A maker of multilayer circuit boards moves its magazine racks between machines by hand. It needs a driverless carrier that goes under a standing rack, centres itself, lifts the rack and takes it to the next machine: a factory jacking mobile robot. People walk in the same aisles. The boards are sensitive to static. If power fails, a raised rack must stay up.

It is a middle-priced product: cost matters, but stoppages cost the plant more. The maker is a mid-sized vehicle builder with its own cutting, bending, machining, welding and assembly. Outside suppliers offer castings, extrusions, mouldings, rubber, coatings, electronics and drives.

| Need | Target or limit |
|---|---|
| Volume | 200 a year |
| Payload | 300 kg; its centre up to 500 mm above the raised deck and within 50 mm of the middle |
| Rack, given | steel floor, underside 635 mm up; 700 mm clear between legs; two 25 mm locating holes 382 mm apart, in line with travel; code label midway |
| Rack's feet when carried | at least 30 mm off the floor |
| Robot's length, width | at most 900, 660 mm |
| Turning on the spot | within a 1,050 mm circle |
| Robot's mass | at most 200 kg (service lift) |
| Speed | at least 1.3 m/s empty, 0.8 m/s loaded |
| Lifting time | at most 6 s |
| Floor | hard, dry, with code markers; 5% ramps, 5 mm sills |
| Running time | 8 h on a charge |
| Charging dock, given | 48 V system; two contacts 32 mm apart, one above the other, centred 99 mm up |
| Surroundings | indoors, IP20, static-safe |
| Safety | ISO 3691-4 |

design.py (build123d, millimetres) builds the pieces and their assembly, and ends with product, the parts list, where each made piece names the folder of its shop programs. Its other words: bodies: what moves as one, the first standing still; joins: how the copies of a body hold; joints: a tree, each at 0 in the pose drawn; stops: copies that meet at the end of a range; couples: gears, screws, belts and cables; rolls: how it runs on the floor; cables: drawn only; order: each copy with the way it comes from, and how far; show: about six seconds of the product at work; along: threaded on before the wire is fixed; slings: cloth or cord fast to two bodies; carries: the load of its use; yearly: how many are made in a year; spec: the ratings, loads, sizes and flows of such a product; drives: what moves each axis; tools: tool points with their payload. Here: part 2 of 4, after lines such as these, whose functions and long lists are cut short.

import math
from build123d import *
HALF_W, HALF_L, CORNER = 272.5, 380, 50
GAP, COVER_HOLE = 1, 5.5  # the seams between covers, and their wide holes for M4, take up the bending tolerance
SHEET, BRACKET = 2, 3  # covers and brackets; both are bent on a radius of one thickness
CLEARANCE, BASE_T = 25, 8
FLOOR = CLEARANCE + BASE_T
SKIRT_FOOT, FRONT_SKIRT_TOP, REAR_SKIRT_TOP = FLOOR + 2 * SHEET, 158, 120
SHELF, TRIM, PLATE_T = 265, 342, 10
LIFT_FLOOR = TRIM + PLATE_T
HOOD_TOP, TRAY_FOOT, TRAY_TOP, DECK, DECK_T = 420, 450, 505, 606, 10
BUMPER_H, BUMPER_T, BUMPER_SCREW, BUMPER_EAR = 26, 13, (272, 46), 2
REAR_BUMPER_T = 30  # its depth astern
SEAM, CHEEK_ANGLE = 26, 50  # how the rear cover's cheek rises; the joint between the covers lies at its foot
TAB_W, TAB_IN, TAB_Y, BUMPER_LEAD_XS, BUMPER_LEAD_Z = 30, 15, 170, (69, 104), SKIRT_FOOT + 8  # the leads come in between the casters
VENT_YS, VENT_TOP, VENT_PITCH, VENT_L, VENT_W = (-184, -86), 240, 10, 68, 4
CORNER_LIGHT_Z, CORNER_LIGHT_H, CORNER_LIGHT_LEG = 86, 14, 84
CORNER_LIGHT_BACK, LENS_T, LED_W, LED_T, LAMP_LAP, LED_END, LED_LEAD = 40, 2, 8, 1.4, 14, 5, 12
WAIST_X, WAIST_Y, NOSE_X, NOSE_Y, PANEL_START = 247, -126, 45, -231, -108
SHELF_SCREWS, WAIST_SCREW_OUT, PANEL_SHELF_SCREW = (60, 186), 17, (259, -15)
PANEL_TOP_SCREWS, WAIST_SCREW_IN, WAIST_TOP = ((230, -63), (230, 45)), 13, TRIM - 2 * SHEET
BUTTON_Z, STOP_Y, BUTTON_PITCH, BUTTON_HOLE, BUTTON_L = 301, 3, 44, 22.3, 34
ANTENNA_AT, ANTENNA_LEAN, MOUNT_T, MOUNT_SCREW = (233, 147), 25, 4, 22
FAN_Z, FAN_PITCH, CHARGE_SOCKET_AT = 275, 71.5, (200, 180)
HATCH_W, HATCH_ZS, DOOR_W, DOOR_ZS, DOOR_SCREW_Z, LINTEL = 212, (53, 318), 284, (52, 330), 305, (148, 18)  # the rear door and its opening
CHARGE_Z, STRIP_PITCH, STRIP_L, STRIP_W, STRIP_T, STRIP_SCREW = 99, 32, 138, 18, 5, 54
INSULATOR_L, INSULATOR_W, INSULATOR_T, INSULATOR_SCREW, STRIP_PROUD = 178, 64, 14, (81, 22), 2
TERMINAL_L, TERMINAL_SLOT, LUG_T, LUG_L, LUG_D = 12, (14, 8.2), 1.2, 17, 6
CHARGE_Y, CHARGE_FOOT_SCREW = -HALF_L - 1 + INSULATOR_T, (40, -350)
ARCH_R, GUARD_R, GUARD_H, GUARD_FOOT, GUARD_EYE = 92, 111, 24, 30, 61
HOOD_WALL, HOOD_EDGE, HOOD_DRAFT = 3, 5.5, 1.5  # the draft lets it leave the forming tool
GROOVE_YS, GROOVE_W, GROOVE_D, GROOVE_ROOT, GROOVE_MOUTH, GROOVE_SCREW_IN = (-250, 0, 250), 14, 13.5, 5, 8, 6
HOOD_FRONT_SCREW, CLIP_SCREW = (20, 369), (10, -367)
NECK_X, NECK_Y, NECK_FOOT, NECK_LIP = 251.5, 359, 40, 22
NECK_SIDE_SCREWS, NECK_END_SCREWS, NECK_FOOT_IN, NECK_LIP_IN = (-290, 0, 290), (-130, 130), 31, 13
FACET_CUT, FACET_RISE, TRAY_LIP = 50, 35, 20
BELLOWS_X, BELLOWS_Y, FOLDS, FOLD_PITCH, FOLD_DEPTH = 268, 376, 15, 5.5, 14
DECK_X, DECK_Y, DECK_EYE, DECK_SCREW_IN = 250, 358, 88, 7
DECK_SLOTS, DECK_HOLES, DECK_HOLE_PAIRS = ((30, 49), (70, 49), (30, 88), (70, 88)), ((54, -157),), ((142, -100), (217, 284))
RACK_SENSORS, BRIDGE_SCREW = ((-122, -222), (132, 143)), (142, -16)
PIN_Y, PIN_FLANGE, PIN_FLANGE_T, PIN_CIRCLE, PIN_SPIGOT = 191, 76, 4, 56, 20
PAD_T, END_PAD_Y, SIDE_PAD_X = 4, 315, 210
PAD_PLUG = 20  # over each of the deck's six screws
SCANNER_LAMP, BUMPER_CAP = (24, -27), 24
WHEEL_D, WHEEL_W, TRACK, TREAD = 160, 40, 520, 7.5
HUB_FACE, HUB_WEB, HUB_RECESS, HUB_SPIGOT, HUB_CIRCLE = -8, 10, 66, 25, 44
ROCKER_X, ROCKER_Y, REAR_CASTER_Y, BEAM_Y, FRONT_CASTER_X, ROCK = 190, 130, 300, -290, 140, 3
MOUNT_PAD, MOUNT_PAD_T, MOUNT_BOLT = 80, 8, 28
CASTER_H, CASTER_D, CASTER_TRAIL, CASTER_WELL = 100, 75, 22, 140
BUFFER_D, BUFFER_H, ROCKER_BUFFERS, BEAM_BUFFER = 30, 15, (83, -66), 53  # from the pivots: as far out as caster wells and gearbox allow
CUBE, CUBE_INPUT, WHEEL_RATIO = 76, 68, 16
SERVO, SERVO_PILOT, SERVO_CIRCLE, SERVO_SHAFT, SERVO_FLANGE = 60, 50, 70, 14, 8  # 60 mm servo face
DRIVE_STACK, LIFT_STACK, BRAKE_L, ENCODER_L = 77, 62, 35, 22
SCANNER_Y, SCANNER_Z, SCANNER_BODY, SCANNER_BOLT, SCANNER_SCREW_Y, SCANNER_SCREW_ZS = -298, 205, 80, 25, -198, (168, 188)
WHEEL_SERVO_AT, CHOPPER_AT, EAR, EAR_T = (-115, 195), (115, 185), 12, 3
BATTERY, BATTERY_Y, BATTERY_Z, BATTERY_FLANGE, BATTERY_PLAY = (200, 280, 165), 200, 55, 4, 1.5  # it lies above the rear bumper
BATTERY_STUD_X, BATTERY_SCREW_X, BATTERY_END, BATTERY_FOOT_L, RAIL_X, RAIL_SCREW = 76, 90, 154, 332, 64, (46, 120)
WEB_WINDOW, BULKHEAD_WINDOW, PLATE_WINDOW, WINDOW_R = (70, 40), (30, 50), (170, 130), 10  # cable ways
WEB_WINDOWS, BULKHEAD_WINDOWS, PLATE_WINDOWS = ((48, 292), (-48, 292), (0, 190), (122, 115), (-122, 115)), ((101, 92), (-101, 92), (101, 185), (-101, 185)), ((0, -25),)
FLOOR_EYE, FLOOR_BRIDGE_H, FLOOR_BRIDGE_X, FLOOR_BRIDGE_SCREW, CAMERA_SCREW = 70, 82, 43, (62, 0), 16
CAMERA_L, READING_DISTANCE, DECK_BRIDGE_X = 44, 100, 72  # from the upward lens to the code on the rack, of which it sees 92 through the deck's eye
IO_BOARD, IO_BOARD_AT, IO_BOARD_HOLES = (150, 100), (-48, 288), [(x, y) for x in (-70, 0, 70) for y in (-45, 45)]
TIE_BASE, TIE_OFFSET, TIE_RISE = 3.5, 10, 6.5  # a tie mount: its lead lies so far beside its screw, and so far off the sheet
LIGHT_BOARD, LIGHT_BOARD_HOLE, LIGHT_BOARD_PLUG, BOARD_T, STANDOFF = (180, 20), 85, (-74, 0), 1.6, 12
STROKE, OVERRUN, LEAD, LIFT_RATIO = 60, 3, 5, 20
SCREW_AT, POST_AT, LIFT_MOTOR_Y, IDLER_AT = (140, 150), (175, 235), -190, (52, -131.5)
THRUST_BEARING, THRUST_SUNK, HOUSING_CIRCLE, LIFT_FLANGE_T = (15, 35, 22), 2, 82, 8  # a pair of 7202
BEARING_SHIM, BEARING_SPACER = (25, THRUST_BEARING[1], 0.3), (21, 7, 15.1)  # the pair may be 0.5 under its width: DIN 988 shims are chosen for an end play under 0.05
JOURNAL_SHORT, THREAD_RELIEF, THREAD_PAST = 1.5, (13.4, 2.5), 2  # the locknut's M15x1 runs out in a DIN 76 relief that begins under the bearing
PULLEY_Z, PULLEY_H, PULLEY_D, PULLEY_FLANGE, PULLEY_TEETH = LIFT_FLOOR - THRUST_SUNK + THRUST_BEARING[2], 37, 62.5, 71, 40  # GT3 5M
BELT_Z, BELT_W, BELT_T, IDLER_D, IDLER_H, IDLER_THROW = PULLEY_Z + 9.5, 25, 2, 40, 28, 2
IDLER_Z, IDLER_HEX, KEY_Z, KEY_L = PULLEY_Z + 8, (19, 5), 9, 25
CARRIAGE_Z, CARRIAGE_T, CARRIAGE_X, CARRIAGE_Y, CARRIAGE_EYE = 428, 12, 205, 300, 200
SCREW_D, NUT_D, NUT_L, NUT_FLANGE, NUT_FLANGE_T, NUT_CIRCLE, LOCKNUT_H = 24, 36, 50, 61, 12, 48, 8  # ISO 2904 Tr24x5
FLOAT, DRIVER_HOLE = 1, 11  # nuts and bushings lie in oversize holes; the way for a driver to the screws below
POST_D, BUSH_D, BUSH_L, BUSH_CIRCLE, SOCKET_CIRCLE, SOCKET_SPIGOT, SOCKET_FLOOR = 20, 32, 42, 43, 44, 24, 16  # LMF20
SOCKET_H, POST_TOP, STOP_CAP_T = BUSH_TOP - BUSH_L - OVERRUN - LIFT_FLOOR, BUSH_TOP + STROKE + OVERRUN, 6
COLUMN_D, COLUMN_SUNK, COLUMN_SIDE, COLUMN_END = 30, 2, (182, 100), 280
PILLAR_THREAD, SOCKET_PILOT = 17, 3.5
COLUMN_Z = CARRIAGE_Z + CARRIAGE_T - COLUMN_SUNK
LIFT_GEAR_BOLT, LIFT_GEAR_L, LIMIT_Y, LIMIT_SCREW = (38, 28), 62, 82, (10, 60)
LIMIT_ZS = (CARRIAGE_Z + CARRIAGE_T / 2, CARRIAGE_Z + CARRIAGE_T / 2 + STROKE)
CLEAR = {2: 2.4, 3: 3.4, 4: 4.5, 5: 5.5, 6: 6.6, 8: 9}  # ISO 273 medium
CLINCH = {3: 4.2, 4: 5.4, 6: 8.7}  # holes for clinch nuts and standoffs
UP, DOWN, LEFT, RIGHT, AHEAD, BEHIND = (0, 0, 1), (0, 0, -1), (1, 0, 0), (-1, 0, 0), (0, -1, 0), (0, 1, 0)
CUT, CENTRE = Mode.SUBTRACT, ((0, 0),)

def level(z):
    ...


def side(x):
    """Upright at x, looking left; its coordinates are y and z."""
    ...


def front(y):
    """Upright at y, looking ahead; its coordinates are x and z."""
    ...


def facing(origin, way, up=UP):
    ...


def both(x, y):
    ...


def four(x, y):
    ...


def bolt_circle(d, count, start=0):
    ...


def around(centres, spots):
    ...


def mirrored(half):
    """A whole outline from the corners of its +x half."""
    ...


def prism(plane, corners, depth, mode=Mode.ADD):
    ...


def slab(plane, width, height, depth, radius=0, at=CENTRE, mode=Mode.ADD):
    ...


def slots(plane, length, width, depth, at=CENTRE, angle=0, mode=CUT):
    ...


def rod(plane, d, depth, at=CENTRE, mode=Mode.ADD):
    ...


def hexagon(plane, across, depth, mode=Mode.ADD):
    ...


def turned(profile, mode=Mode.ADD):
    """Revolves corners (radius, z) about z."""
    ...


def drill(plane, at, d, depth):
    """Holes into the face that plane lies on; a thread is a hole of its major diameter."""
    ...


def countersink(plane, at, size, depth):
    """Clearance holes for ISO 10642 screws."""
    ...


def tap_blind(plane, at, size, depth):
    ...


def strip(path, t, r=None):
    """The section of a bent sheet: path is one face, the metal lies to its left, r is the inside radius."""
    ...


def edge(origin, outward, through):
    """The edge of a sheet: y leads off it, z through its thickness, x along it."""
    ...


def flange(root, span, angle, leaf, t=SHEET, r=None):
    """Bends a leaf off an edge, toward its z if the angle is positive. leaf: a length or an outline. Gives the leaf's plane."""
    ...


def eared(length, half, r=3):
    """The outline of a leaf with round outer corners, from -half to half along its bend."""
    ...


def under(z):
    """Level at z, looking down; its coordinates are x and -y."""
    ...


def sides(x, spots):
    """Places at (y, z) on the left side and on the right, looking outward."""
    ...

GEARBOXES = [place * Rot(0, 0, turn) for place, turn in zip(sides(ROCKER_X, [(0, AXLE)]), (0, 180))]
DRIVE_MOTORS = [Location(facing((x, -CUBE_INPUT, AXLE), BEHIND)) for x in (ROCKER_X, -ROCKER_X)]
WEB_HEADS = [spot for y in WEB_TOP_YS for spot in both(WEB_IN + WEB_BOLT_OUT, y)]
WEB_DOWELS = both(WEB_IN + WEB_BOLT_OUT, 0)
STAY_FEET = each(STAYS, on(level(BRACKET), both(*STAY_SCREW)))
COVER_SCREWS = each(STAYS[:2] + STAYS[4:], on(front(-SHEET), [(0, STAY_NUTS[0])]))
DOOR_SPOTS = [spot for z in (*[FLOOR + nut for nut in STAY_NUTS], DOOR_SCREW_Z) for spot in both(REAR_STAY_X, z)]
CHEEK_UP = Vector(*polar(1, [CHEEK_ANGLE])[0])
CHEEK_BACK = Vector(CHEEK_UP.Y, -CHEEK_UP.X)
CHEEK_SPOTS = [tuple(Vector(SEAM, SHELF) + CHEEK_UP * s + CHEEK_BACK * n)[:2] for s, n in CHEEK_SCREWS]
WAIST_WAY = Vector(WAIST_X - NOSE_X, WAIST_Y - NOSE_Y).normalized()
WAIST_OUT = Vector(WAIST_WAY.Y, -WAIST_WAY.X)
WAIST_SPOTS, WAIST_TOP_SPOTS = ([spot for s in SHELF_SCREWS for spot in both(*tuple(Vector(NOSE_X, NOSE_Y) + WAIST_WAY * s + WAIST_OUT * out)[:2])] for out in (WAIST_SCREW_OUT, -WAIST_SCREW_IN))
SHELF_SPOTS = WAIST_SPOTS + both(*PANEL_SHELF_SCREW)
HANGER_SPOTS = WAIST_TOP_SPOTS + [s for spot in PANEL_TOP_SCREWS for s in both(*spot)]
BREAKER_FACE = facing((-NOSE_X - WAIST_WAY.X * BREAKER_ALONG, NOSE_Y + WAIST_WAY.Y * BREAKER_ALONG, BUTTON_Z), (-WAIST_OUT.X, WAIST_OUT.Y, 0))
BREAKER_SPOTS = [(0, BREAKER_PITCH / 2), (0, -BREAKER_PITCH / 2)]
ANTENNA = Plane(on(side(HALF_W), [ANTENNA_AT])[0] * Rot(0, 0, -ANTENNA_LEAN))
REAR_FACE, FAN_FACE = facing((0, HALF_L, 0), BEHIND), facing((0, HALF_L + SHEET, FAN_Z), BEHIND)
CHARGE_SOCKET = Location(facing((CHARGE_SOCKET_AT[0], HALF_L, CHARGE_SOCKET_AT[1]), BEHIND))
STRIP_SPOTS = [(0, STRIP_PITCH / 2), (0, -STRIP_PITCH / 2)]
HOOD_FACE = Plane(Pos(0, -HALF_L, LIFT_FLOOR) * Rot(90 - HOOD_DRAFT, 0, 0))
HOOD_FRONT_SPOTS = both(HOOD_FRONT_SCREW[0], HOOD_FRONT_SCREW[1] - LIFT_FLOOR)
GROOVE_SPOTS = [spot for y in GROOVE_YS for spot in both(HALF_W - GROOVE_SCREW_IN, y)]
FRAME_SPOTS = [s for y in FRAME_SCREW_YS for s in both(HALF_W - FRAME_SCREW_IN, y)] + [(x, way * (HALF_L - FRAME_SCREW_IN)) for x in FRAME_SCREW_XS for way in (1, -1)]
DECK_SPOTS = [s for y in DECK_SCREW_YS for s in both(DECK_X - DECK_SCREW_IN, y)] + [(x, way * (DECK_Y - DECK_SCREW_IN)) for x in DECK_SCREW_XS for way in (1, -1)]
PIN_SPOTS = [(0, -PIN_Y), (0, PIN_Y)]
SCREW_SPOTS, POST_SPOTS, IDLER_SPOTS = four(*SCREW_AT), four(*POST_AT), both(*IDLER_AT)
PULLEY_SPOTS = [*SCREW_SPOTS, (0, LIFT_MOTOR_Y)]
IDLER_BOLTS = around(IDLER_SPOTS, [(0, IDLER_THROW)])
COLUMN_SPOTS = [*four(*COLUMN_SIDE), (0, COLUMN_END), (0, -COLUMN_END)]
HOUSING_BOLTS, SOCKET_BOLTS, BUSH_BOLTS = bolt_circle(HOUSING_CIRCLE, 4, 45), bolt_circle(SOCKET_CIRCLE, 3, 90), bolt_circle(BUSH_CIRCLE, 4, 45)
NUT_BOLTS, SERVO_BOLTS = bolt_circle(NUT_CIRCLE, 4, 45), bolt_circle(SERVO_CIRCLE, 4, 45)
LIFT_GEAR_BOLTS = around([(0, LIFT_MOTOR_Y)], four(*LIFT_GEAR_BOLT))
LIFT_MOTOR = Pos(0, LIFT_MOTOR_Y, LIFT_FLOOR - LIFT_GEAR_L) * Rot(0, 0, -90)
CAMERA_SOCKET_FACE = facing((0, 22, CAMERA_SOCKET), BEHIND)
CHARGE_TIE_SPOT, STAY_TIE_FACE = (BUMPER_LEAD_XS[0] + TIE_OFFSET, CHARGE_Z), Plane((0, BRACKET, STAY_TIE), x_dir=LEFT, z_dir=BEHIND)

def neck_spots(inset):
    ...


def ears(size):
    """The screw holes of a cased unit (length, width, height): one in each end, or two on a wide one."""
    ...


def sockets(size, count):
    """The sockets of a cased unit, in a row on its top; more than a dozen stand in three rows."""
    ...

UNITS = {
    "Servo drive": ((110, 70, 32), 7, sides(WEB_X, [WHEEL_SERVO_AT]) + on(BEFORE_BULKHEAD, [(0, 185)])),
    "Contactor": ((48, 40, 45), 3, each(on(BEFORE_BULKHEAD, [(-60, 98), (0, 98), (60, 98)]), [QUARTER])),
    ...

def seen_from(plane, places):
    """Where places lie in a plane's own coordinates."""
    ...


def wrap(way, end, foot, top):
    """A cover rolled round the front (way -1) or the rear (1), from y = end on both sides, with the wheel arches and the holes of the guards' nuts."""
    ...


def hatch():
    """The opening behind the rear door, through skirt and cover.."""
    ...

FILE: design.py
def make_rear_cover():
    lip = TRIM - GAP - 2 * SHEET
    with BuildPart() as cover:
        wrap(1, SEAM, REAR_SKIRT_TOP, TRIM - GAP)
        prism(side(HALF_W), [(SEAM, SHELF), (SEAM + (TRIM - SHELF) * CHEEK_UP.X / CHEEK_UP.Y, TRIM), (SEAM, TRIM)], -2 * HALF_W, CUT)
        drill(side(HALF_W), CHEEK_SPOTS, COVER_HOLE, 2 * HALF_W)
        hatch()
        slab(level(lip), 2 * (LINTEL[0] + SHEET), 2 * SHEET, 2 * SHEET, at=[(0, HALF_L)], mode=CUT)
        flange(edge((0, HALF_L, lip), UP, AHEAD), (-LINTEL[0], LINTEL[0]), 90, eared(LINTEL[1], LINTEL[0]))  # it stiffens the strip over the opening
        drill(REAR_FACE, seen_from(REAR_FACE, COVER_SCREWS[2:]) + DOOR_SPOTS[2:4], COVER_HOLE, SHEET)
        drill(REAR_FACE, DOOR_SPOTS[4:], CLINCH[4], SHEET)
        drill(Plane(CHARGE_SOCKET), CENTRE, BUTTON_HOLE, SHEET)
        drill(ANTENNA, CENTRE, 10.5, SHEET)
        drill(ANTENNA, [(0, MOUNT_SCREW)], CLINCH[3], SHEET)
    return cover.part


def make_rear_door():
    """Six screws free it, and with it the battery, the main fuse and the plugs of board, computer and safety controller. It carries the fan.."""
    with BuildPart() as door:
        slab(REAR_FACE, DOOR_W, DOOR_ZS[1] - DOOR_ZS[0], SHEET, 8, [(0, sum(DOOR_ZS) / 2)])
        drill(REAR_FACE.offset(SHEET), DOOR_SPOTS, COVER_HOLE, SHEET)
        slots(FAN_FACE, 56, VENT_W + 2, -SHEET, [(0, k * VENT_PITCH) for k in range(-3, 4)])
        drill(FAN_FACE, four(FAN_PITCH / 2, FAN_PITCH / 2), CLEAR[4], SHEET)
    return door.part


def make_waist_wall():
    """The back of the scanner slot: a V that leaves the scanner 250 degrees. It hangs from the top plate by four tabs, and the shelf lies on its feet."""
    length, middle = SHELF_SCREWS[1] - SHELF_SCREWS[0] + 40, sum(SHELF_SCREWS) / 2
    with BuildPart() as wall:
        prism(level(SHELF), strip(mirrored([(-WAIST_X, PANEL_START - GAP), (-WAIST_X, WAIST_Y), (-NOSE_X, NOSE_Y)]), SHEET), WAIST_TOP - SHELF)
        for way in (1, -1):
            x, y, _ = Vector(NOSE_X, NOSE_Y) + WAIST_WAY * middle - WAIST_OUT * SHEET
            out = (way * WAIST_OUT.X, WAIST_OUT.Y, 0)
            flange(edge((way * x, y, SHELF), DOWN, out), (-length / 2, length / 2), 90, eared(WAIST_SCREW_OUT + 6, length / 2))
            for s in SHELF_SCREWS:
                x, y, _ = Vector(NOSE_X, NOSE_Y) + WAIST_WAY * s - WAIST_OUT * SHEET
                flange(edge((way * x, y, WAIST_TOP), UP, out), (-TAB_W / 2, TAB_W / 2), -90, eared(WAIST_SCREW_IN + 3, TAB_W / 2))
        drill(level(SHELF - SHEET), WAIST_SPOTS, CLINCH[4], SHEET)
        drill(level(TRIM), WAIST_TOP_SPOTS, COVER_HOLE, SHEET)
        slab(BREAKER_FACE, 27, 25, -SHEET, 1, mode=CUT)
        drill(BREAKER_FACE, BREAKER_SPOTS, CLEAR[3], SHEET)
    return wall.part


def control_panel(buttons):
    """The left side of the waist; its slanted end steps out to the rear cover's cheek."""
    inside = WAIST_X - SHEET
    start = Vector(SEAM, SHELF) - CHEEK_BACK * SHEET
    slant = lambda z: (start.X + (z - start.Y) * CHEEK_UP.X / CHEEK_UP.Y, z)
    with BuildPart() as panel:
        prism(side(inside), [(PANEL_START, SHELF), slant(SHELF), slant(WAIST_TOP), (PANEL_START, WAIST_TOP)], SHEET)
        flange(edge((inside, PANEL_SHELF_SCREW[1] - 28, SHELF), DOWN, LEFT), (-55, 55), 90, eared(20, 55))
        flange(edge((inside, -15, WAIST_TOP), UP, LEFT), (-85, 85), -90, eared(24, 85))
        step = flange(edge((inside, start.X, start.Y), (0, CHEEK_BACK.X, CHEEK_BACK.Y), LEFT), (-92, -1), 90, HALF_W - WAIST_X - 4 * SHEET)
        flange(step.shift_origin(step.from_local_coords((0, HALF_W - WAIST_X - 4 * SHEET))), (-92, -1), -90, [(-92, 0), (-1, 0), (-1, 10), (20, 16, 3), (20, 32, 3), (-92, 32, 3)])
        drill(side(WAIST_X), [(STOP_Y - k * BUTTON_PITCH, BUTTON_Z) for k in range(buttons)], BUTTON_HOLE, SHEET)
        drill(side(HALF_W - SHEET), CHEEK_SPOTS, CLINCH[4], SHEET)
        drill(level(SHELF - SHEET), [PANEL_SHELF_SCREW], CLINCH[4], SHEET)
        drill(level(TRIM), PANEL_TOP_SCREWS, COVER_HOLE, SHEET)
    return panel.part


def make_left_panel():
    return control_panel(3)


def make_right_panel():
    """It has the second stop button only.."""
    with BuildPart() as panel:
        add(control_panel(1))
        mirror(about=Plane.YZ, mode=Mode.REPLACE)
    return panel.part


def corner_band(inner, t, longer, height):
    """A band round the rear corner, on the radius inner; each end is so much longer than the lens."""
    outer = inner + t
    prism(level(-height / 2), strip([(outer, -CORNER_LIGHT_LEG - longer), (outer, outer), (-CORNER_LIGHT_BACK - longer, outer)], t, inner), height)


LAMP_SEAT = CORNER - SHEET


def make_lamp_backing():
    """Spot welded behind the skirt's slot: the LED strip is stuck on it from outside.."""
    with BuildPart() as backing:
        corner_band(LAMP_SEAT - SHEET, SHEET, LAMP_LAP, CORNER_LIGHT_H + 2 * LAMP_LAP)
        drill(front(LAMP_SEAT - SHEET), [(LED_LEAD - CORNER_LIGHT_BACK, 0)], 5.5, SHEET)
    return backing.part


def make_corner_light():
    """An opal band over the slot; it is bonded on the skirt all round, clear of the LED strip."""
    with BuildPart() as lens:
        corner_band(CORNER, LENS_T, 0, CORNER_LIGHT_H)
    return lens.part


def make_antenna_mount():
    with BuildPart() as mount:
        slots(Plane.XY, 58, 28, MOUNT_T, [(0, 6)], 90, Mode.ADD)
        drill(level(MOUNT_T), CENTRE, 10.5, MOUNT_T)
        countersink(level(MOUNT_T), [(0, MOUNT_SCREW)], 3, MOUNT_T)
    return mount.part


def make_charge_bracket():
    """Takes the dock's push to the base plate.."""
    face, root, half = front(CHARGE_Y), FLOOR + 2 * BRACKET, CHARGE_FOOT_SCREW[0] + 18
    with BuildPart() as bracket:
        prism(face, mirrored([(half, root), (half, root + 8), (INSULATOR_L / 2, CHARGE_Z - INSULATOR_W / 2, 5), (INSULATOR_L / 2, CHARGE_Z + INSULATOR_W / 2 + 5, 5)]), -BRACKET)
        flange(edge((0, CHARGE_Y, root), DOWN, BEHIND), (-half, half), 90, eared(22, half), BRACKET)
        slab(face, STRIP_L, STRIP_PITCH + STRIP_W, -BRACKET, 6, [(0, CHARGE_Z)], CUT)
        drill(face, around([(0, CHARGE_Z)], four(*INSULATOR_SCREW)), CLINCH[4], BRACKET)
        drill(face, [CHARGE_TIE_SPOT], 3, BRACKET)
        drill(level(FLOOR + BRACKET), both(*CHARGE_FOOT_SCREW), CLEAR[5], BRACKET)
    return bracket.part


def make_insulator():
    face = level(INSULATOR_T)
    with BuildPart() as block:
        slab(Plane.XY, INSULATOR_L, INSULATOR_W, INSULATOR_T, 4)
        slab(face, STRIP_L + 0.4, STRIP_W + 0.4, STRIP_PROUD - STRIP_T, 2.2, STRIP_SPOTS, CUT)
        countersink(face, four(*INSULATOR_SCREW), 4, INSULATOR_T)
        slots(face, *TERMINAL_SLOT, -INSULATOR_T, STRIP_SPOTS)  # they keep the distance nuts from turning
        drill(face, around(STRIP_SPOTS, both(STRIP_SCREW, 0)), 4, INSULATOR_T)
    return block.part


def make_charging_strip():
    """Two screws hold it. The middle one is its terminal, and clamps metal only: strip, distance nut, lug and nut."""
    with BuildPart() as bar:
        slab(Plane.XY, STRIP_L, STRIP_W, STRIP_T, 2)
        countersink(level(STRIP_T), both(STRIP_SCREW, 0), 4, STRIP_T)
        countersink(level(STRIP_T), CENTRE, 5, STRIP_T)
    return bar.part


# ================================================================ lift
def make_top_plate():
    """The black band round the waist: roof of the chassis and floor of the lift. Two dowels find the webs, and it is screwed down from above."""
    top = level(LIFT_FLOOR)
    with BuildPart() as plate:
        slab(level(TRIM), 2 * HALF_W, 2 * HALF_L, PLATE_T, CORNER)
        slab(top, *PLATE_WINDOW, -PLATE_T, WINDOW_R, PLATE_WINDOWS, CUT)
        slab(top, 220, 90, -PLATE_T, 15, [(0, 255)], CUT)  # the bellows breathes through it
        slab(top, SERVO + 2, SERVO + 2, -PLATE_T, 4, [(0, LIFT_MOTOR_Y)], CUT)
        drill(top, SCREW_SPOTS, THRUST_BEARING[1], THRUST_SUNK)
        drill(top, SCREW_SPOTS, 29, PLATE_T)
        drill(top, POST_SPOTS, SOCKET_SPIGOT, SOCKET_PILOT)
        drill(top, WEB_HEADS, CLEAR[6], PLATE_T)
        drill(top, WEB_DOWELS, 6, PLATE_T)
        drill(top, SHELF_SPOTS, CLEAR[8], PLATE_T)  # for the driver
        drill(top, IDLER_BOLTS, 8, PLATE_T)
        drill(top, around(SCREW_SPOTS, HOUSING_BOLTS) + around(POST_SPOTS, SOCKET_BOLTS) + LIFT_GEAR_BOLTS, 5, PLATE_T)
        drill(top, neck_spots(NECK_FOOT_IN) + both(*LIMIT_SCREW) + HANGER_SPOTS + seen_from(top, STAY_FEET[8:]), 4, PLATE_T)
        drill(top, GROOVE_SPOTS + both(*CLIP_SCREW), 3, PLATE_T)
    return plate.part


def bearing_housing_profile():
    seat, depth, rim = THRUST_BEARING[1] / 2, THRUST_BEARING[2] - THRUST_SUNK + BEARING_SHIM[2], HOUSING_CIRCLE / 2 + 6
    return [(seat, 0.5), (seat + 0.5, 0), (rim, 0), (rim, LIFT_FLANGE_T - 0.5), (rim - 0.5, LIFT_FLANGE_T), (23, LIFT_FLANGE_T),
            (23, depth + 3.5), (22.5, depth + 4), (14.5, depth + 4), (14.5, depth), (seat, depth)]


def make_bearing_housing():
    """Its flange seats on the top plate, and its shoulder holds the outer rings of a 7202 pair down through a shim."""
    with BuildPart() as housing:
        turned(bearing_housing_profile())
        drill(level(LIFT_FLANGE_T), HOUSING_BOLTS, CLEAR[5], LIFT_FLANGE_T)
    return housing.part


def post_socket_profile():
    spigot, rim, body, bore = SOCKET_SPIGOT / 2 - 0.03, SOCKET_CIRCLE / 2 + 6, BUSH_D / 2, POST_D / 2
    return [(7, -3), (spigot - 0.5, -3), (spigot, -2.5), (spigot, 0), (rim, 0), (rim, LIFT_FLANGE_T - 0.5), (rim - 0.5, LIFT_FLANGE_T), (body, LIFT_FLANGE_T), (body, SOCKET_H - 0.5), (body - 0.5, SOCKET_H),
            (bore + 0.5, SOCKET_H), (bore, SOCKET_H - 0.5), (bore, SOCKET_FLOOR), (CLEAR[8] / 2, SOCKET_FLOOR), (CLEAR[8] / 2, LIFT_FLANGE_T), (7, LIFT_FLANGE_T)]


def make_post_socket():
    """Its top is the lift's lower stop.."""
    with BuildPart() as socket:
        turned(post_socket_profile())
        drill(level(LIFT_FLANGE_T), SOCKET_BOLTS, CLEAR[5], LIFT_FLANGE_T)
    return socket.part


def pillar(d, length):
    """Round bar with M8 in both ends."""
    with BuildPart() as bar:
        rod(Plane.XY, d, length)
        chamfer(bar.edges().filter_by(GeomType.CIRCLE), 0.5)
        tap_blind(level(length), CENTRE, 8, PILLAR_THREAD)
        tap_blind(under(0), CENTRE, 8, PILLAR_THREAD)
    return bar.part


POST_L, COLUMN_L = POST_TOP - LIFT_FLOOR - SOCKET_FLOOR, DECK - DECK_T - COLUMN_Z


def make_guide_post():
    """Hardened and ground 20 h6 shafting.."""
    return pillar(POST_D, POST_L)


def make_deck_column():
    return pillar(COLUMN_D, COLUMN_L)


def collar_profile(d, length, bore=CLEAR[8]):
    return [(bore / 2, 0), (d / 2 - 0.5, 0), (d / 2, 0.5), (d / 2, length - 0.5), (d / 2 - 0.5, length), (bore / 2, length)]


STOP_CAP, IDLER_SPACER = (30, STOP_CAP_T), (26, IDLER_Z - LIFT_FLOOR)


def make_stop_cap():
    """The lift's upper stop.."""
    with BuildPart() as cap:
        turned(collar_profile(*STOP_CAP))
    return cap.part


def make_idler_spacer():
    with BuildPart() as spacer:
        turned(collar_profile(*IDLER_SPACER))
    return spacer.part


def make_bearing_spacer():
    """Steel, between the pulley and the bearings' inner rings.."""
    with BuildPart() as spacer:
        turned(collar_profile(*BEARING_SPACER))
    return spacer.part


def make_carriage():
    """Rides on the four nuts and carries the deck's columns. Nuts and bushings are screwed tight where the screws and posts put them,
    with the lift down."""
    top = level(CARRIAGE_T)
    with BuildPart() as plate:
        prism(Plane.XY, mirrored([(120, -CARRIAGE_Y, 20), (CARRIAGE_X, 35 - CARRIAGE_Y, 20), (CARRIAGE_X, CARRIAGE_Y - 35, 20), (120, CARRIAGE_Y, 20)]), CARRIAGE_T)
        slab(top, CARRIAGE_EYE, CARRIAGE_EYE, -CARRIAGE_T, 20, mode=CUT)
        slab(top, 180, 90, -CARRIAGE_T, 20, [(0, 190), (0, -190)], CUT)
        slots(top, 58, 28, -CARRIAGE_T, around(IDLER_SPOTS, [(0, -15)]), 90)  # the belt is tensioned through these
        drill(top, SCREW_SPOTS, NUT_D + FLOAT, CARRIAGE_T)
        drill(top, POST_SPOTS, BUSH_D + FLOAT, CARRIAGE_T)
        drill(top, around(SCREW_SPOTS, NUT_BOLTS), 6 + FLOAT, CARRIAGE_T)
        drill(top, around(POST_SPOTS, BUSH_BOLTS), 5, CARRIAGE_T)
        drill(top, COLUMN_SPOTS, COLUMN_D + 0.2, COLUMN_SUNK)
        drill(top, COLUMN_SPOTS, CLEAR[8], CARRIAGE_T)
        drill(top, WEB_HEADS + SHELF_SPOTS[:2], DRIVER_HOLE, CARRIAGE_T)
        drill(top, both(20, -CARRIAGE_EYE / 2 - 10), CLEAR[5], CARRIAGE_T)  # for cable ties
    return plate.part


def make_limit_bracket():
    """Holds the two inductive end-of-stroke switches toward the edge of the carriage's window.."""
    with BuildPart() as bracket:
        prism(side(-20), strip([(LIMIT_SCREW[1] - 10, LIFT_FLOOR), (LIMIT_Y, LIFT_FLOOR), (LIMIT_Y, LIMIT_ZS[1] + 16)], BRACKET), 40)
        drill(level(LIFT_FLOOR + BRACKET), both(*LIMIT_SCREW), CLEAR[4], BRACKET)
        drill(front(LIMIT_Y - BRACKET), [(0, z) for z in LIMIT_ZS], 12, BRACKET)
        drill(front(LIMIT_Y - BRACKET), both(12, CARRIAGE_Z - 24), CLEAR[5], BRACKET)  # for cable ties
    return bracket.part


# ================================================================ covers of the lift, and deck
def hood_plan(inset):
    """The hood's foot, so far inside its outer face, with three grooves in each side."""
    x, y, half = HALF_W - inset, HALF_L - inset, GROOVE_W / 2 + inset
    grooves = [c for at in GROOVE_YS for c in ((x, at - half, GROOVE_MOUTH - inset), (x - GROOVE_D, at - half, GROOVE_ROOT + inset), (x - GROOVE_D, at + half, GROOVE_ROOT + inset), (x, at + half, GROOVE_MOUTH - inset))]
    return mirrored([(x, -y, CORNER - inset), *grooves, (x, y, CORNER - inset)])


def hood_body(inset):
    """The solid within the hood's outer face (0) or its inner one (the wall)."""
    with BuildPart() as body:
        prism(level(LIFT_FLOOR), hood_plan(inset), HOOD_TOP - LIFT_FLOOR - inset)
        draft(body.faces().sort_by(Axis.Z)[1:-1], level(LIFT_FLOOR), HOOD_DRAFT)
        fillet(body.faces().sort_by(Axis.Z)[-1].edges(), HOOD_EDGE - inset)
    return body.part


HOOD_OPENING, HOOD_OPENING_R, HOOD_LEAD_IN = (2 * NECK_X + 3, 2 * NECK_Y + 3), 3.5, 2.8


def make_hood():
    """Vacuum formed in a hollow tool; its flange is left in the grooves, where the screws sit."""
    with BuildPart() as hood:
        add(hood_body(0))
        slab(level(LIFT_FLOOR), GROOVE_D + 1, GROOVE_W + 18, HOOD_WALL, at=[s for y in GROOVE_YS for s in both(HALF_W - (GROOVE_D + 1) / 2, y)])
        add(hood_body(HOOD_WALL), mode=CUT)
        chamfer(hood.faces().sort_by(Axis.Z)[0].inner_wires()[0].edges(), HOOD_LEAD_IN)
        slab(level(HOOD_TOP), *HOOD_OPENING, -2 * HOOD_WALL, HOOD_OPENING_R, mode=CUT)
        drill(level(LIFT_FLOOR + HOOD_WALL), GROOVE_SPOTS, CLEAR[3], HOOD_WALL)
        drill(HOOD_FACE, HOOD_FRONT_SPOTS, CLEAR[3], HOOD_WALL + 1)
    return hood.part


def make_hood_clip():
    wall, lean = HOOD_WALL - HALF_L, math.tan(math.radians(HOOD_DRAFT))
    with BuildPart() as clip:
        prism(side(-30), strip([(wall + 26 * lean, LIFT_FLOOR + 26), (wall, LIFT_FLOOR), (-NECK_Y - 1, LIFT_FLOOR)], BRACKET), 60)
        drill(level(LIFT_FLOOR + BRACKET), both(*CLIP_SCREW), CLEAR[3], BRACKET)
        drill(HOOD_FACE.offset(1 - HOOD_WALL), HOOD_FRONT_SPOTS, 3, BRACKET + 2)
    return clip.part


def neck_wall(half, lipped, screws):
    """A channel, its face on z = 0: the wide foot is screwed to the top plate, the lip carries the tray."""
    low, high = 2 * SHEET, TRAY_FOOT - LIFT_FLOOR - 2 * SHEET
    with BuildPart() as wall:
        prism(Plane.XY, mirrored([(half, low), (half, high)]), -SHEET)
        flange(edge((0, low, 0), AHEAD, DOWN), (-lipped, lipped), 90, eared(NECK_FOOT - low, lipped))
        flange(edge((0, high, 0), BEHIND, DOWN), (-lipped, lipped), 90, eared(NECK_LIP - low, lipped))
        drill(front(0), [(at, -NECK_FOOT_IN) for at in screws], CLEAR[4], SHEET)
        drill(front(high + SHEET), [(at, -NECK_LIP_IN) for at in screws], CLINCH[4], SHEET)
    return wall.part

def make_neck_side():
    return neck_wall(NECK_Y - SHEET, NECK_Y - SHEET, NECK_SIDE_SCREWS)


def make_neck_end():
    return neck_wall(NECK_X, NECK_X - NECK_FOOT - 2, NECK_END_SCREWS)


def make_bellows_tray():
    """Four walls with lips, and four slanted facets that close the cut corners; the seams are welded and ground."""
    bend, height, gap = 2 * SHEET, TRAY_TOP - TRAY_FOOT - 4 * SHEET, 0.4
    x, y, cut = HALF_W - bend, HALF_L - bend, FACET_CUT - bend
    slope = math.degrees(math.atan2(FACET_RISE, FACET_CUT / math.sqrt(2)))
    with BuildPart() as tray:
        prism(level(TRAY_FOOT), mirrored([(x - cut, -y), (x, cut - y), (x, y - cut), (x - cut, y)]), SHEET)
        for out, reach, half, lap in ((LEFT, x, HALF_L, SHEET + gap), (RIGHT, x, HALF_L, SHEET + gap), (AHEAD, y, HALF_W, 0), (BEHIND, y, HALF_W, 0)):
            root, end, lip = half - FACET_CUT, half - lap, half - TRAY_LIP - 1 if lap else half - bend
            wall = flange(edge(Vector(out) * reach + (0, 0, TRAY_FOOT), out, UP), (-root, root), 90, mirrored([(root, 0), (end, FACET_RISE - bend), (end, height)]))
            flange(wall.shift_origin(wall.from_local_coords((0, height))), (-lip, lip), 90, TRAY_LIP - bend)
        half, rise = cut / math.sqrt(2) - 2, math.hypot(FACET_RISE, FACET_CUT / math.sqrt(2)) - 4
        for u, v in four(1, 1):
            flange(edge((u * (x - cut / 2), v * (y - cut / 2), TRAY_FOOT), Vector(u, v, 0).normalized(), UP), (-half, half), slope, mirrored([(half, 0), (0.5, rise)]))
        slab(level(TRAY_FOOT), 2 * (NECK_X - NECK_LIP), 2 * (NECK_Y - NECK_LIP), SHEET, 20, mode=CUT)
        drill(level(TRAY_FOOT + SHEET), neck_spots(NECK_LIP_IN), CLEAR[4], SHEET)
        drill(level(TRAY_TOP), FRAME_SPOTS, CLINCH[3], SHEET)
    return tray.part


def make_bellows_frame():
    with BuildPart() as frame:
        slab(Plane.XY, 2 * HALF_W, 2 * HALF_L, BRACKET, 2)
        slab(Plane.XY, 2 * HALF_W - 56, 2 * HALF_L - 56, BRACKET, 5, mode=CUT)
        drill(level(BRACKET), FRAME_SPOTS, CLEAR[3], BRACKET)
    return frame.part


def make_clamp_frame():
    """Draws the bellows' upper flange against the deck."""
    with BuildPart() as frame:
        slab(Plane.XY, 2 * DECK_X, 2 * DECK_Y, BRACKET, 3)
        slab(Plane.XY, 2 * DECK_X - 32, 2 * DECK_Y - 32, BRACKET, 5, mode=CUT)
        drill(level(BRACKET), DECK_SPOTS, 3, BRACKET)
    return frame.part


def make_deck():
    top = level(DECK_T)
    with BuildPart() as deck:
        slab(Plane.XY, 2 * DECK_X, 2 * DECK_Y, DECK_T, 4)
        drill(top, CENTRE, DECK_EYE, DECK_T)
        slots(top, 24, 10, -DECK_T, DECK_SLOTS)
        drill(top, [*DECK_HOLES, *[spot for pair in DECK_HOLE_PAIRS for spot in both(*pair)]], 7, DECK_T)
        drill(top, RACK_SENSORS, 12, DECK_T)
        drill(top, PIN_SPOTS, PIN_SPIGOT, DECK_T)
        drill(top, around(PIN_SPOTS, bolt_circle(PIN_CIRCLE, 4, 45)), 4, DECK_T)
        countersink(top, DECK_SPOTS, 3, DECK_T)
        countersink(top, both(*BRIDGE_SCREW), 4, DECK_T)
        countersink(top, COLUMN_SPOTS, 8, DECK_T)  # under the pads' plugs
    return deck.part


def make_camera_window():
    """Clear acrylic, bonded into the bottom of the deck's eye."""
    with BuildPart() as window:
        rod(Plane.XY, DECK_EYE - 0.4, BRACKET)
    return window.part


END_PAD = mirrored([(144, 0, 12), (173, 28, 12), (173, 80, 3), (128, 80, 3), (112, 60, 3)])
SIDE_PAD = mirrored([(172, 0, 12), (200, 28, 12), (200, 76, 3), (160, 76, 3), (140, 52, 3)])
END_PAD_HOLES, SIDE_PAD_HOLES = [(0, END_PAD_Y - COLUMN_END)], both(COLUMN_SIDE[1], SIDE_PAD_X - COLUMN_SIDE[0])


def make_end_pad():
    """Static-dissipative rubber on adhesive tape; y = 0 is its outer edge."""
    with BuildPart() as pad:
        prism(Plane.XY, END_PAD, PAD_T)
        drill(level(PAD_T), END_PAD_HOLES, PAD_PLUG, PAD_T)
    return pad.part


def make_side_pad():
    with BuildPart() as pad:
        prism(Plane.XY, SIDE_PAD, PAD_T)
        drill(level(PAD_T), SIDE_PAD_HOLES, PAD_PLUG, PAD_T)
    return pad.part


def make_pad_plug():
    """Of the pads' own rubber, and flush with them. It is picked out to unscrew the deck, for greasing and for the belt.."""
    with BuildPart() as plug:
        rod(Plane.XY, PAD_PLUG + 0.4, PAD_T)
    return plug.part


def locating_pin_profile():
    spigot, rim = PIN_SPIGOT / 2 - 0.02, PIN_FLANGE / 2
    return [(0, -8), (spigot - 0.5, -8), (spigot, -7.5), (spigot, 0), (rim, 0), (rim, PIN_FLANGE_T - 1.5), (rim - 1.5, PIN_FLANGE_T), (12, PIN_FLANGE_T), (12, 8), (4.5, 18), (0, 18)]


def make_locating_pin():
    with BuildPart() as pin:
        turned(locating_pin_profile())
        countersink(level(PIN_FLANGE_T), bolt_circle(PIN_CIRCLE, 4, 45), 4, PIN_FLANGE_T)
    return pin.part


# ================================================================ circuit boards
def make_io_board():
    with BuildPart() as board:
        slab(Plane.XY, *IO_BOARD, BOARD_T)
        drill(level(BOARD_T), IO_BOARD_HOLES, 3.2, BOARD_T)
    return board.part


def make_light_board():
    with BuildPart() as board:
        slab(Plane.XY, *LIGHT_BOARD, BOARD_T)
        drill(level(BOARD_T), both(LIGHT_BOARD_HOLE, 0), 3.2, BOARD_T)
    return board.part


# ================================================================ bought units, to catalogue sizes
def servo_case(stack):
    """Flange on z = 0; behind it stator, brake and encoder, and the sockets for power and feedback."""
    brake, encoder = -SERVO_FLANGE - stack, -SERVO_FLANGE - stack - BRAKE_L
    with BuildPart() as case:
        slab(Plane.XY, SERVO, SERVO, encoder, 4)
        slab(level(-SERVO_FLANGE), 16, 16, encoder, 5, four(SERVO / 2 - 2.5, SERVO / 2 - 2.5), CUT)
        rod(Plane.XY, SERVO_PILOT - 0.04, 3)
        rod(level(encoder), 56, -ENCODER_L)
        slab(level(brake + 10), 22, 14, -20, 2, [(0, SERVO / 2 + 5)])
        slab(level(encoder - 3), 16, 14, -16, 2, [(0, SERVO / 2 + 2)])
        rod(level(3), SERVO_SHAFT + 0.1, encoder - 17, mode=CUT)
        for z, d, depth in ((-SERVO_FLANGE - 6, 33, stack - 12), (brake - 15, 46, 5), (encoder - 9, 26, 4)):
            drill(level(z), CENTRE, d, depth)
        drill(Plane.XY, SERVO_BOLTS, CLEAR[5], SERVO_FLANGE)
    return case.part


def servo_rotor(stack):
    """Keyed shaft, magnets, brake disc and encoder disc."""
    brake, encoder = -SERVO_FLANGE - stack, -SERVO_FLANGE - stack - BRAKE_L
    with BuildPart() as rotor:
        rod(level(30), SERVO_SHAFT, encoder - 42)
        slots(side(SERVO_SHAFT / 2 - 3), 20, 5, 5, [(0, 18)], 90, Mode.ADD)
        for z, d, depth in ((-SERVO_FLANGE - 6.2, 32, stack - 12.4), (brake - 15.2, 44, 4.6), (encoder - 10, 24, 2)):
            rod(level(z), d, -depth)
    return rotor.part


COLLAR = facing((-12, 5, 12), BEHIND)


def make_gear_input():
    """A gearbox's clamping sleeve and first pinion, from the motor's flange."""
    with BuildPart() as sleeve:
        turned([(0, 31), (SERVO_SHAFT / 2, 31), (SERVO_SHAFT / 2, 5), (19, 5), (19, 19), (15, 19), (15, 34), (9, 34), (9, 50), (0, 50)])
        slab(level(5), 4.6, 5, 26, at=[(SERVO_SHAFT / 2, 0)], mode=CUT)
        slab(level(5), 20, 1.5, 22, at=[(-10, 0)], mode=CUT)
        rod(COLLAR, 7.6, 15, mode=CUT)
        drill(COLLAR, CENTRE, CLEAR[4], 5)
        drill(COLLAR, CENTRE, 4, 22)
    return sleeve.part


def servo_seat(face):
    drill(face, CENTRE, SERVO_PILOT, 4)
    drill(face, CENTRE, 39, 19.2)
    drill(face, CENTRE, 30.1, 40)
    drill(face, SERVO_BOLTS, 5, 12)


CUBE_FACES = [facing((0, way * CUBE / 2, 0), (0, way, 0)) for way in (1, -1)]
CUBE_MOTOR_FACE = facing((-CUBE_INPUT, 0, 0), RIGHT)
HUB_SEAT = TRACK / 2 + HUB_FACE - ROCKER_X


def make_gearbox_case():
    """Right-angle gearbox: output along z, motor on -x, and the same mounting face above and below."""
    with BuildPart() as case:
        slab(level(-CUBE / 2), CUBE, CUBE, CUBE, 3)
        slab(CUBE_MOTOR_FACE, SERVO, SERVO, CUBE / 2 - CUBE_INPUT, 4)
        rod(level(CUBE / 2), 72, 9)
        drill(level(20), CENTRE, 66, 37)
        rod(level(-30), 30.1, CUBE + 9, mode=CUT)
        servo_seat(CUBE_MOTOR_FACE)
        for face in CUBE_FACES:
            drill(face, four(MOUNT_BOLT, MOUNT_BOLT), 8, 15)
            drill(face, [(0, MOUNT_BOLT), (0, -MOUNT_BOLT)], 6, 8)
        for gearbox, motor in zip(GEARBOXES, DRIVE_MOTORS):
            rod(Plane(gearbox.inverse() * motor * Location(COLLAR)), 9, SERVO / 2, mode=CUT)
    return case.part


def make_gearbox_output():
    spigot = HUB_SPIGOT / 2 - 0.02
    with BuildPart() as output:
        turned([(0, -29.8), (15, -29.8), (15, 10), (32, 10), (32, 19.8), (15, 19.8), (15, 47.2), (30, 47.2), (30, HUB_SEAT), (spigot, HUB_SEAT), (spigot, HUB_SEAT + 5), (0, HUB_SEAT + 5)])
        drill(level(HUB_SEAT), bolt_circle(HUB_CIRCLE, 6, 30), 6, 13)
    return output.part


def make_lift_gear_case():
    with BuildPart() as case:
        slab(Plane.XY, 2 * LIFT_GEAR_BOLT[0] + 14, 2 * LIFT_GEAR_BOLT[1] + 14, LIFT_FLANGE_T, 7)
        slab(Plane.XY, SERVO, SERVO, -LIFT_GEAR_L, 4)
        rod(Plane.XY, 50, 18)
        drill(level(-4.8), CENTRE, 44, 23)
        drill(level(18), CENTRE, 20.1, 24)
        servo_seat(under(-LIFT_GEAR_L))
        rod(Plane(Pos(0, -LIFT_MOTOR_Y, -LIFT_FLOOR) * LIFT_MOTOR * Location(COLLAR)), 9, SERVO / 2, mode=CUT)
        drill(level(LIFT_FLANGE_T), four(*LIFT_GEAR_BOLT), CLEAR[5], LIFT_FLANGE_T)
    return case.part


def keyway(z):
    """DIN 6885, 5 wide, in a 15 shaft."""
    slots(side(4.5), KEY_L, 5, 4, [(0, z + KEY_Z + KEY_L / 2)], 90)


LIFT_SHAFT_END = PULLEY_Z - LIFT_FLOOR + PULLEY_H - 0.5


def make_lift_gear_output():
    shoulder = PULLEY_Z - LIFT_FLOOR + BEARING_SPACER[1]
    with BuildPart() as output:
        turned([(0, -11.5), (9.3, -11.5), (9.3, -26), (21, -26), (21, -5), (10, -5), (10, shoulder), (7.5, shoulder), (7.5, LIFT_SHAFT_END), (0, LIFT_SHAFT_END)])
        keyway(PULLEY_Z - LIFT_FLOOR)
        drill(level(LIFT_SHAFT_END), CENTRE, 6, 16)
    return output.part


def make_caster_plate():
    with BuildPart() as plate:
        slab(level(CASTER_H), MOUNT_PAD, MOUNT_PAD, -10, 8)
        turned([(0, 90), (31, 90), (31, 86), (10, 86), (10, 79.9), (15, 79.9), (15, 77.5), (0, 77.5)])
        drill(level(CASTER_H), four(MOUNT_BOLT, MOUNT_BOLT), 8, 10)
    return plate.part


def make_caster_fork():
    hub = (CASTER_TRAIL, CASTER_D / 2)
    with BuildPart() as fork:
        turned([(10.05, 80), (33, 80), (33, 85.9), (10.05, 85.9)])
        for x in (26, -30):
            prism(side(x), [(-13, 82), (13, 82), (hub[0] + 17, hub[1] - 12, 9), (hub[0] - 12, hub[1] - 12, 9)], 4)
        rod(side(-33), 12, 66, [hub])
    return fork.part


def make_caster_wheels():
    with BuildPart() as wheels:
        r = CASTER_D / 2
        turned([(6.05, -25.8), (12, -25.8), (12, -23), (r - 9, -23), (r - 9, -25), (r, -25, 3), (r, -3, 3), (12, -3), (12, 3), (r, 3, 3), (r, 25, 3), (r - 9, 25), (r - 9, 23), (12, 23), (12, 25.8), (6.05, 25.8)])
    return wheels.part


def inner_ring(bore, outside, width):
    with BuildPart() as ring:
        rod(Plane.XY, bore + 0.32 * (outside - bore), width)
        rod(Plane.XY, bore, width, mode=CUT)
    return ring.part


def outer_ring(bore, outside, width):
    """With its balls and seals."""
    near, far = (bore + 0.32 * (outside - bore)) / 2 + 0.05, outside / 2 - 0.16 * (outside - bore)
    with BuildPart() as ring:
        turned([(near, 0.3), (far, 0.3), (far, 0), (outside / 2, 0), (outside / 2, width), (far, width), (far, width - 0.3), (near, width - 0.3)])
    return ring.part


def make_buffer():
    with BuildPart() as buffer:
        rod(Plane.XY, BUFFER_D, BUFFER_H)
        rod(Plane.XY, 6, -BASE_T)
    return buffer.part


LOCK_THREAD = (JOURNAL_SHORT - THRUST_BEARING[2] - THREAD_RELIEF[1], -THRUST_BEARING[2] - LOCKNUT_H - THREAD_PAST)


def make_lead_screw():
    """Tr24x5 with a machined end; z = 0 is the top of its bearings. Its lead angle of 4.2 degrees is under the nut's friction angle of 6 or more,
    so the deck stays up if the belt fails. The journal ends inside the bearings, so the locknut still draws up a pair that is under its width."""
    top, r, neck, (start, end) = CARRIAGE_Z + 45 + STROKE + OVERRUN - PULLEY_Z, SCREW_D / 2, THREAD_RELIEF[0] / 2, LOCK_THREAD
    with BuildPart() as screw:
        turned([(0, end), (7, end), (7.5, end + 0.5), (7.5, PULLEY_H), (r, PULLEY_H), (r, top - 3), (r - 3, top), (0, top)])
        turned([(neck, start), (r, start), (r, start + THREAD_RELIEF[1]), (neck, start + THREAD_RELIEF[1])], CUT)
        keyway(0)
    return screw.part


def make_lead_nut():
    bore, top = SCREW_D / 2 + 0.05, NUT_L - NUT_FLANGE_T
    with BuildPart() as nut:
        turned([(bore, -NUT_FLANGE_T), (NUT_FLANGE / 2, -NUT_FLANGE_T), (NUT_FLANGE / 2, 0), (NUT_D / 2, 0), (NUT_D / 2, top - 1), (NUT_D / 2 - 1, top), (bore, top)])
        drill(Plane.XY, NUT_BOLTS, 6, NUT_FLANGE_T)
    return nut.part


def make_bushing():
    with BuildPart() as bush:
        turned([(10.03, -BUSH_L), (BUSH_D / 2 - 0.5, -BUSH_L), (BUSH_D / 2 - 0.02, 0.5 - BUSH_L), (BUSH_D / 2 - 0.02, -LIFT_FLANGE_T), (27, -LIFT_FLANGE_T), (27, 0), (10.03, 0)])
        drill(Plane.XY, BUSH_BOLTS, CLEAR[5], LIFT_FLANGE_T)
    return bush.part


def make_pulley():
    """The plain kind without a hub, flanged on both sides."""
    r, rim, foot = PULLEY_D / 2, PULLEY_FLANGE / 2, BEARING_SPACER[1]
    with BuildPart() as pulley:
        turned([(7.5, foot), (rim, foot), (rim, foot + 1), (r, foot + 1), (r, PULLEY_H - 1), (rim, PULLEY_H - 1), (rim, PULLEY_H), (7.5, PULLEY_H)])
        rod(level(foot + 1), 3.2, PULLEY_H - foot - 2, bolt_circle(PULLEY_D - 1.2, PULLEY_TEETH), CUT)
        slab(Plane.XY, 4.6, 5, PULLEY_H, at=[(7.5, 0)], mode=CUT)
    return pulley.part


def make_key():
    with BuildPart() as key:
        slots(side(4.5), KEY_L, 5, 5, [(0, KEY_Z + KEY_L / 2)], 90, Mode.ADD)
    return key.part


def belt_face(out):
    """The belt's outline, so far outside its toothed face; the idlers bear on its back."""
    pulley, idler = PULLEY_D / 2 + out, out - BELT_T - IDLER_D / 2
    wheels = [(SCREW_SPOTS[0], pulley), (SCREW_SPOTS[1], pulley), (SCREW_SPOTS[3], pulley), (IDLER_SPOTS[1], idler), (PULLEY_SPOTS[4], pulley), (IDLER_SPOTS[0], idler), (SCREW_SPOTS[2], pulley)]
    spans = []
    for (a, ra), (b, rb) in zip(wheels, wheels[1:] + wheels[:1]):
        between = Vector(*b) - Vector(*a)
        way = between.normalized().rotate(Axis.Z, math.degrees(math.asin((ra - rb) / between.length)))
        spans.append((Vector(*a) + Vector(way.Y, -way.X) * ra, Vector(*b) + Vector(way.Y, -way.X) * rb, way))
    with BuildSketch() as face:
        with BuildLine():
            for (start, end, way), following in zip(spans, spans[1:] + spans[:1]):
                Line(start, end)
                TangentArc(end, following[0], tangent=way)
        make_face()
    return face.sketch


def make_belt():
    outer, inner = belt_face(BELT_T), belt_face(0)
    with BuildPart() as belt:
        extrude(outer, BELT_W, dir=UP)
        extrude(inner, BELT_W, dir=UP, mode=CUT)
    return belt.part


def make_idler_hub():
    """Eccentric: a spanner on its hexagon sets the belt's tension, and holds it while the screw is tightened."""
    with BuildPart() as hub:
        turned([(0, 0), (12, 0), (12, 1), (10, 1), (10, IDLER_H - 1), (12, IDLER_H - 1), (12, IDLER_H), (0, IDLER_H)])
        hexagon(level(IDLER_H), *IDLER_HEX)
        rod(Plane.XY, 8.4, IDLER_H + IDLER_HEX[1], [(0, IDLER_THROW)], CUT)
    return hub.part


def make_ring(bore, outside, width):
    with BuildPart() as ring:
        rod(Plane.XY, outside, width)
        rod(Plane.XY, bore, width, mode=CUT)
    return ring.part


def make_locknut():
    with BuildPart() as nut:
        turned([(7.5, 0), (12.5, 0), (12.5, LOCKNUT_H - 2), (10.5, LOCKNUT_H - 2), (10.5, LOCKNUT_H), (7.5, LOCKNUT_H)])
        slab(Plane.XY, 22, 22, LOCKNUT_H, mode=Mode.INTERSECT)
    return nut.part


def make_grommet(size, wall):
    """Lines a cable window; the wall lies below z = 0, and the far lip snaps through it."""
    width, height = size
    with BuildPart() as grommet:
        for z, lip, depth in ((0, 3, 1.5), (0, 0, -wall), (-wall, 0.6, -1.5)):
            slab(level(z), width + 2 * lip, height + 2 * lip, depth, WINDOW_R + lip)
        slab(level(1.5), width - 4, height - 4, -wall - 3, WINDOW_R - 2, mode=CUT)
    return grommet.part


def make_bellows():
    """Pleated cloth, folded up. Its lower flange is bonded to its frame, the upper one clamped under the deck."""
    foot, cloth, skin = TRAY_TOP + BRACKET, 1, 3
    start = DECK - DECK_T - 2.5 - FOLDS * FOLD_PITCH
    folds = [(FOLD_DEPTH, foot), *[(FOLD_DEPTH * (1 - k % 2), start + k * FOLD_PITCH / 2) for k in range(2 * FOLDS + 1)], (0, DECK - 2)]
    rectangle = lambda inset, z: Wire.make_polygon([(x * (BELLOWS_X - inset), y * (BELLOWS_Y - inset), z) for x, y in ((1, 1), (-1, 1), (-1, -1), (1, -1))])
    with BuildPart() as bellows:
        add(Solid.make_loft([rectangle(inset, z) for inset, z in folds], ruled=True))
        add(Solid.make_loft([rectangle(inset + skin, z) for inset, z in folds], ruled=True), mode=CUT)
        for z, outer, inner in ((foot, 8, 22), (DECK - DECK_T - cloth, FOLD_DEPTH - 0.5, 34), (DECK - 2, 0, BELLOWS_X - DECK_X - 0.5)):
            add(Solid.extrude(Face(rectangle(outer, z), [rectangle(inner, z)]), (0, 0, cloth)))
        drill(level(DECK - DECK_T), DECK_SPOTS, CLEAR[3], cloth)
    return bellows.part


def make_bumper(depth=BUMPER_T):
    """A switching edge of D section, round one end from wheel guard to wheel guard, with a cap on each end; depth: across that end."""
    with BuildPart() as bumper:
        slab(level(CLEARANCE), 2 * (HALF_W + BUMPER_T), 2 * (HALF_L + depth), BUMPER_H, CORNER + depth)
        fillet(bumper.faces().filter_by(Axis.Z).edges(), BUMPER_T - 2)
        slab(level(CLEARANCE), 2 * HALF_W, 2 * HALF_L, BUMPER_H, CORNER, mode=CUT)
        split(bisect_by=front(2 - GUARD_R))
        seam = front(2 - GUARD_R - BUMPER_CAP)
        slab(seam, 2 * (HALF_W + BUMPER_T), 2 * BUMPER_H, 1, at=[(0, CLEARANCE + BUMPER_H / 2)], mode=CUT)
        slab(seam, 2 * (HALF_W + BUMPER_T - 1), BUMPER_H - 2, 1, BUMPER_T - 3, [(0, CLEARANCE + BUMPER_H / 2)])
        slab(seam, 2 * HALF_W, 2 * BUMPER_H, 1, at=[(0, CLEARANCE + BUMPER_H / 2)], mode=CUT)
    return bumper.part


def make_rear_bumper():
    """The only guard astern: it swells round the corners to its full depth, and a sunk screw on each side secures its bond."""
    with BuildPart() as bumper:
        add(make_bumper(REAR_BUMPER_T), rotation=(0, 0, 180))
        for seat in sides(HALF_W + BUMPER_EAR, [BUMPER_SCREW]):
            slots(Plane(seat), 18, 8, BUMPER_T, [(0, 5)], 90)
            drill(Plane(seat), CENTRE, CLEAR[3], BUMPER_EAR)
    return bumper.part


def make_tie_mount():
    """Its screw stands on the origin; the lead runs along y, through the tie."""
    with BuildPart() as mount:
        slab(Plane.XY, TIE_OFFSET + 10, 10, TIE_BASE, 2, [(TIE_OFFSET / 2, 0)])
        rod(front(2.4), 7.6, 4.8, [(TIE_OFFSET, TIE_RISE)])
        rod(front(2.4), 5.2, 4.8, [(TIE_OFFSET, TIE_RISE)], CUT)
        drill(level(TIE_BASE), CENTRE, CLEAR[3], TIE_BASE)
    return mount.part


def make_drag_strap():
    """It trails on the floor and leads static charge away."""
    with BuildPart() as strap:
        prism(side(-10), strip([(65, 2), (35, 2), (15, CLEARANCE), (-12, CLEARANCE)], 2, 6), 20)
        drill(level(CLEARANCE), CENTRE, CLEAR[5], 2)
    return strap.part


def make_unit(name, fins=0):
    """A cased electrical unit with an ear at each end and its sockets on top."""
    (length, width, height), count, _ = UNITS[name]
    size = 2 if name == "Front camera" else 4
    with BuildPart() as unit:
        slab(Plane.XY, length + 2 * EAR, width, EAR_T, 3)
        slab(level(EAR_T), length, width, height - EAR_T, 3)
        if fins:
            slab(level(height), length, 3, -8, at=[(0, way * (14 + 6 * k)) for k in range(fins) for way in (1, -1)], mode=CUT)
        spots = sockets((length, width), count)
        slab(level(height), min(12, spots[1][0] - spots[0][0] - 3) if count > 1 else 12, 12, 4, 1, spots)
        if name == "Front camera":
            rod(Plane.XY, 12, -BRACKET - SHEET)
        drill(level(EAR_T), ears((length, width)), CLEAR[size], EAR_T)
    return unit.part


BATTERY_SOCKETS, BATTERY_SOCKET_Z = both(55, BATTERY[1] / 2 + 11), 124


def make_battery():
    """It slides in through the rear door, between the rails' lips: its front flange has flared forks that go under two studs, the rear one is screwed down.
    It is drawn out by its rear handle and carried by the strap on top."""
    width, length, height = BATTERY
    mouth = -BATTERY_FOOT_L / 2
    with BuildPart() as pack:
        slab(Plane.XY, width - 6, BATTERY_FOOT_L, BATTERY_FLANGE, 6)
        slab(level(BATTERY_FLANGE), width, length, height - BATTERY_FLANGE, 8)
        slab(level(BATTERY_SOCKET_Z), 24, 22, -24, at=BATTERY_SOCKETS)
        prism(level(55), strip([(64, length / 2), (64, length / 2 + 37), (-64, length / 2 + 37), (-64, length / 2)], 7), 16)
        prism(side(-12.5), [(-90, height), (-65, height), (-60, height + 2), (60, height + 2), (65, height), (90, height), (90, height + 4), (-90, height + 4)], 25)
        drill(level(BATTERY_FLANGE), both(BATTERY_SCREW_X, BATTERY_END), CLEAR[6], BATTERY_FLANGE)
        slots(Plane.XY, 29, 9, BATTERY_FLANGE, both(BATTERY_STUD_X, -BATTERY_END - 10), 90)
        for x, _ in both(BATTERY_STUD_X, 0):
            prism(Plane.XY, [(x - 10, mouth), (x + 10, mouth), (x, mouth + 14)], BATTERY_FLANGE, CUT)
    return pack.part


def make_led_strip():
    """Its adhesive back lies on the backing, and it shines outward."""
    with BuildPart() as lamp:
        corner_band(LAMP_SEAT, LED_T, -LED_END, LED_W)
    return lamp.part


def make_lug():
    with BuildPart() as lug:
        slots(Plane.XY, LUG_L, 10, LUG_T, [(LUG_L / 2 - 5, 0)], mode=Mode.ADD)
        rod(side(8), LUG_D, LUG_L - 8, [(0, LUG_D / 2)])
        drill(level(LUG_T), CENTRE, 5.3, LUG_T)
    return lug.part


SCANNER_H, SCANNER_SOCKETS = SHELF - SCANNER_Z - 3, both(20, 25)


def make_scanner():
    with BuildPart() as body:
        slab(Plane.XY, SCANNER_BODY, SCANNER_BODY, SCANNER_H, 8)
        rod(level(SCANNER_H), 66, 6)
        rod(side(SCANNER_BODY / 2), 14, 8, SCANNER_SOCKETS)
        drill(under(0), four(SCANNER_BOLT, SCANNER_BOLT), 5, 10)
    return body.part


def make_code_camera():
    """Body, ring light and lens; it looks along z. Crossed polarisers on light and lens put out the glare of a window."""
    with BuildPart() as camera:
        slab(Plane.XY, 44, 44, 28, 4)
        turned([(0, 28), (33, 28), (33, 40), (20, 40), (20, 34), (11, 34), (11, CAMERA_L), (0, CAMERA_L)])
        rod(CAMERA_SOCKET_FACE, 12, 6)
        drill(under(0), both(CAMERA_SCREW, 0), 4, 9)
    return camera.part
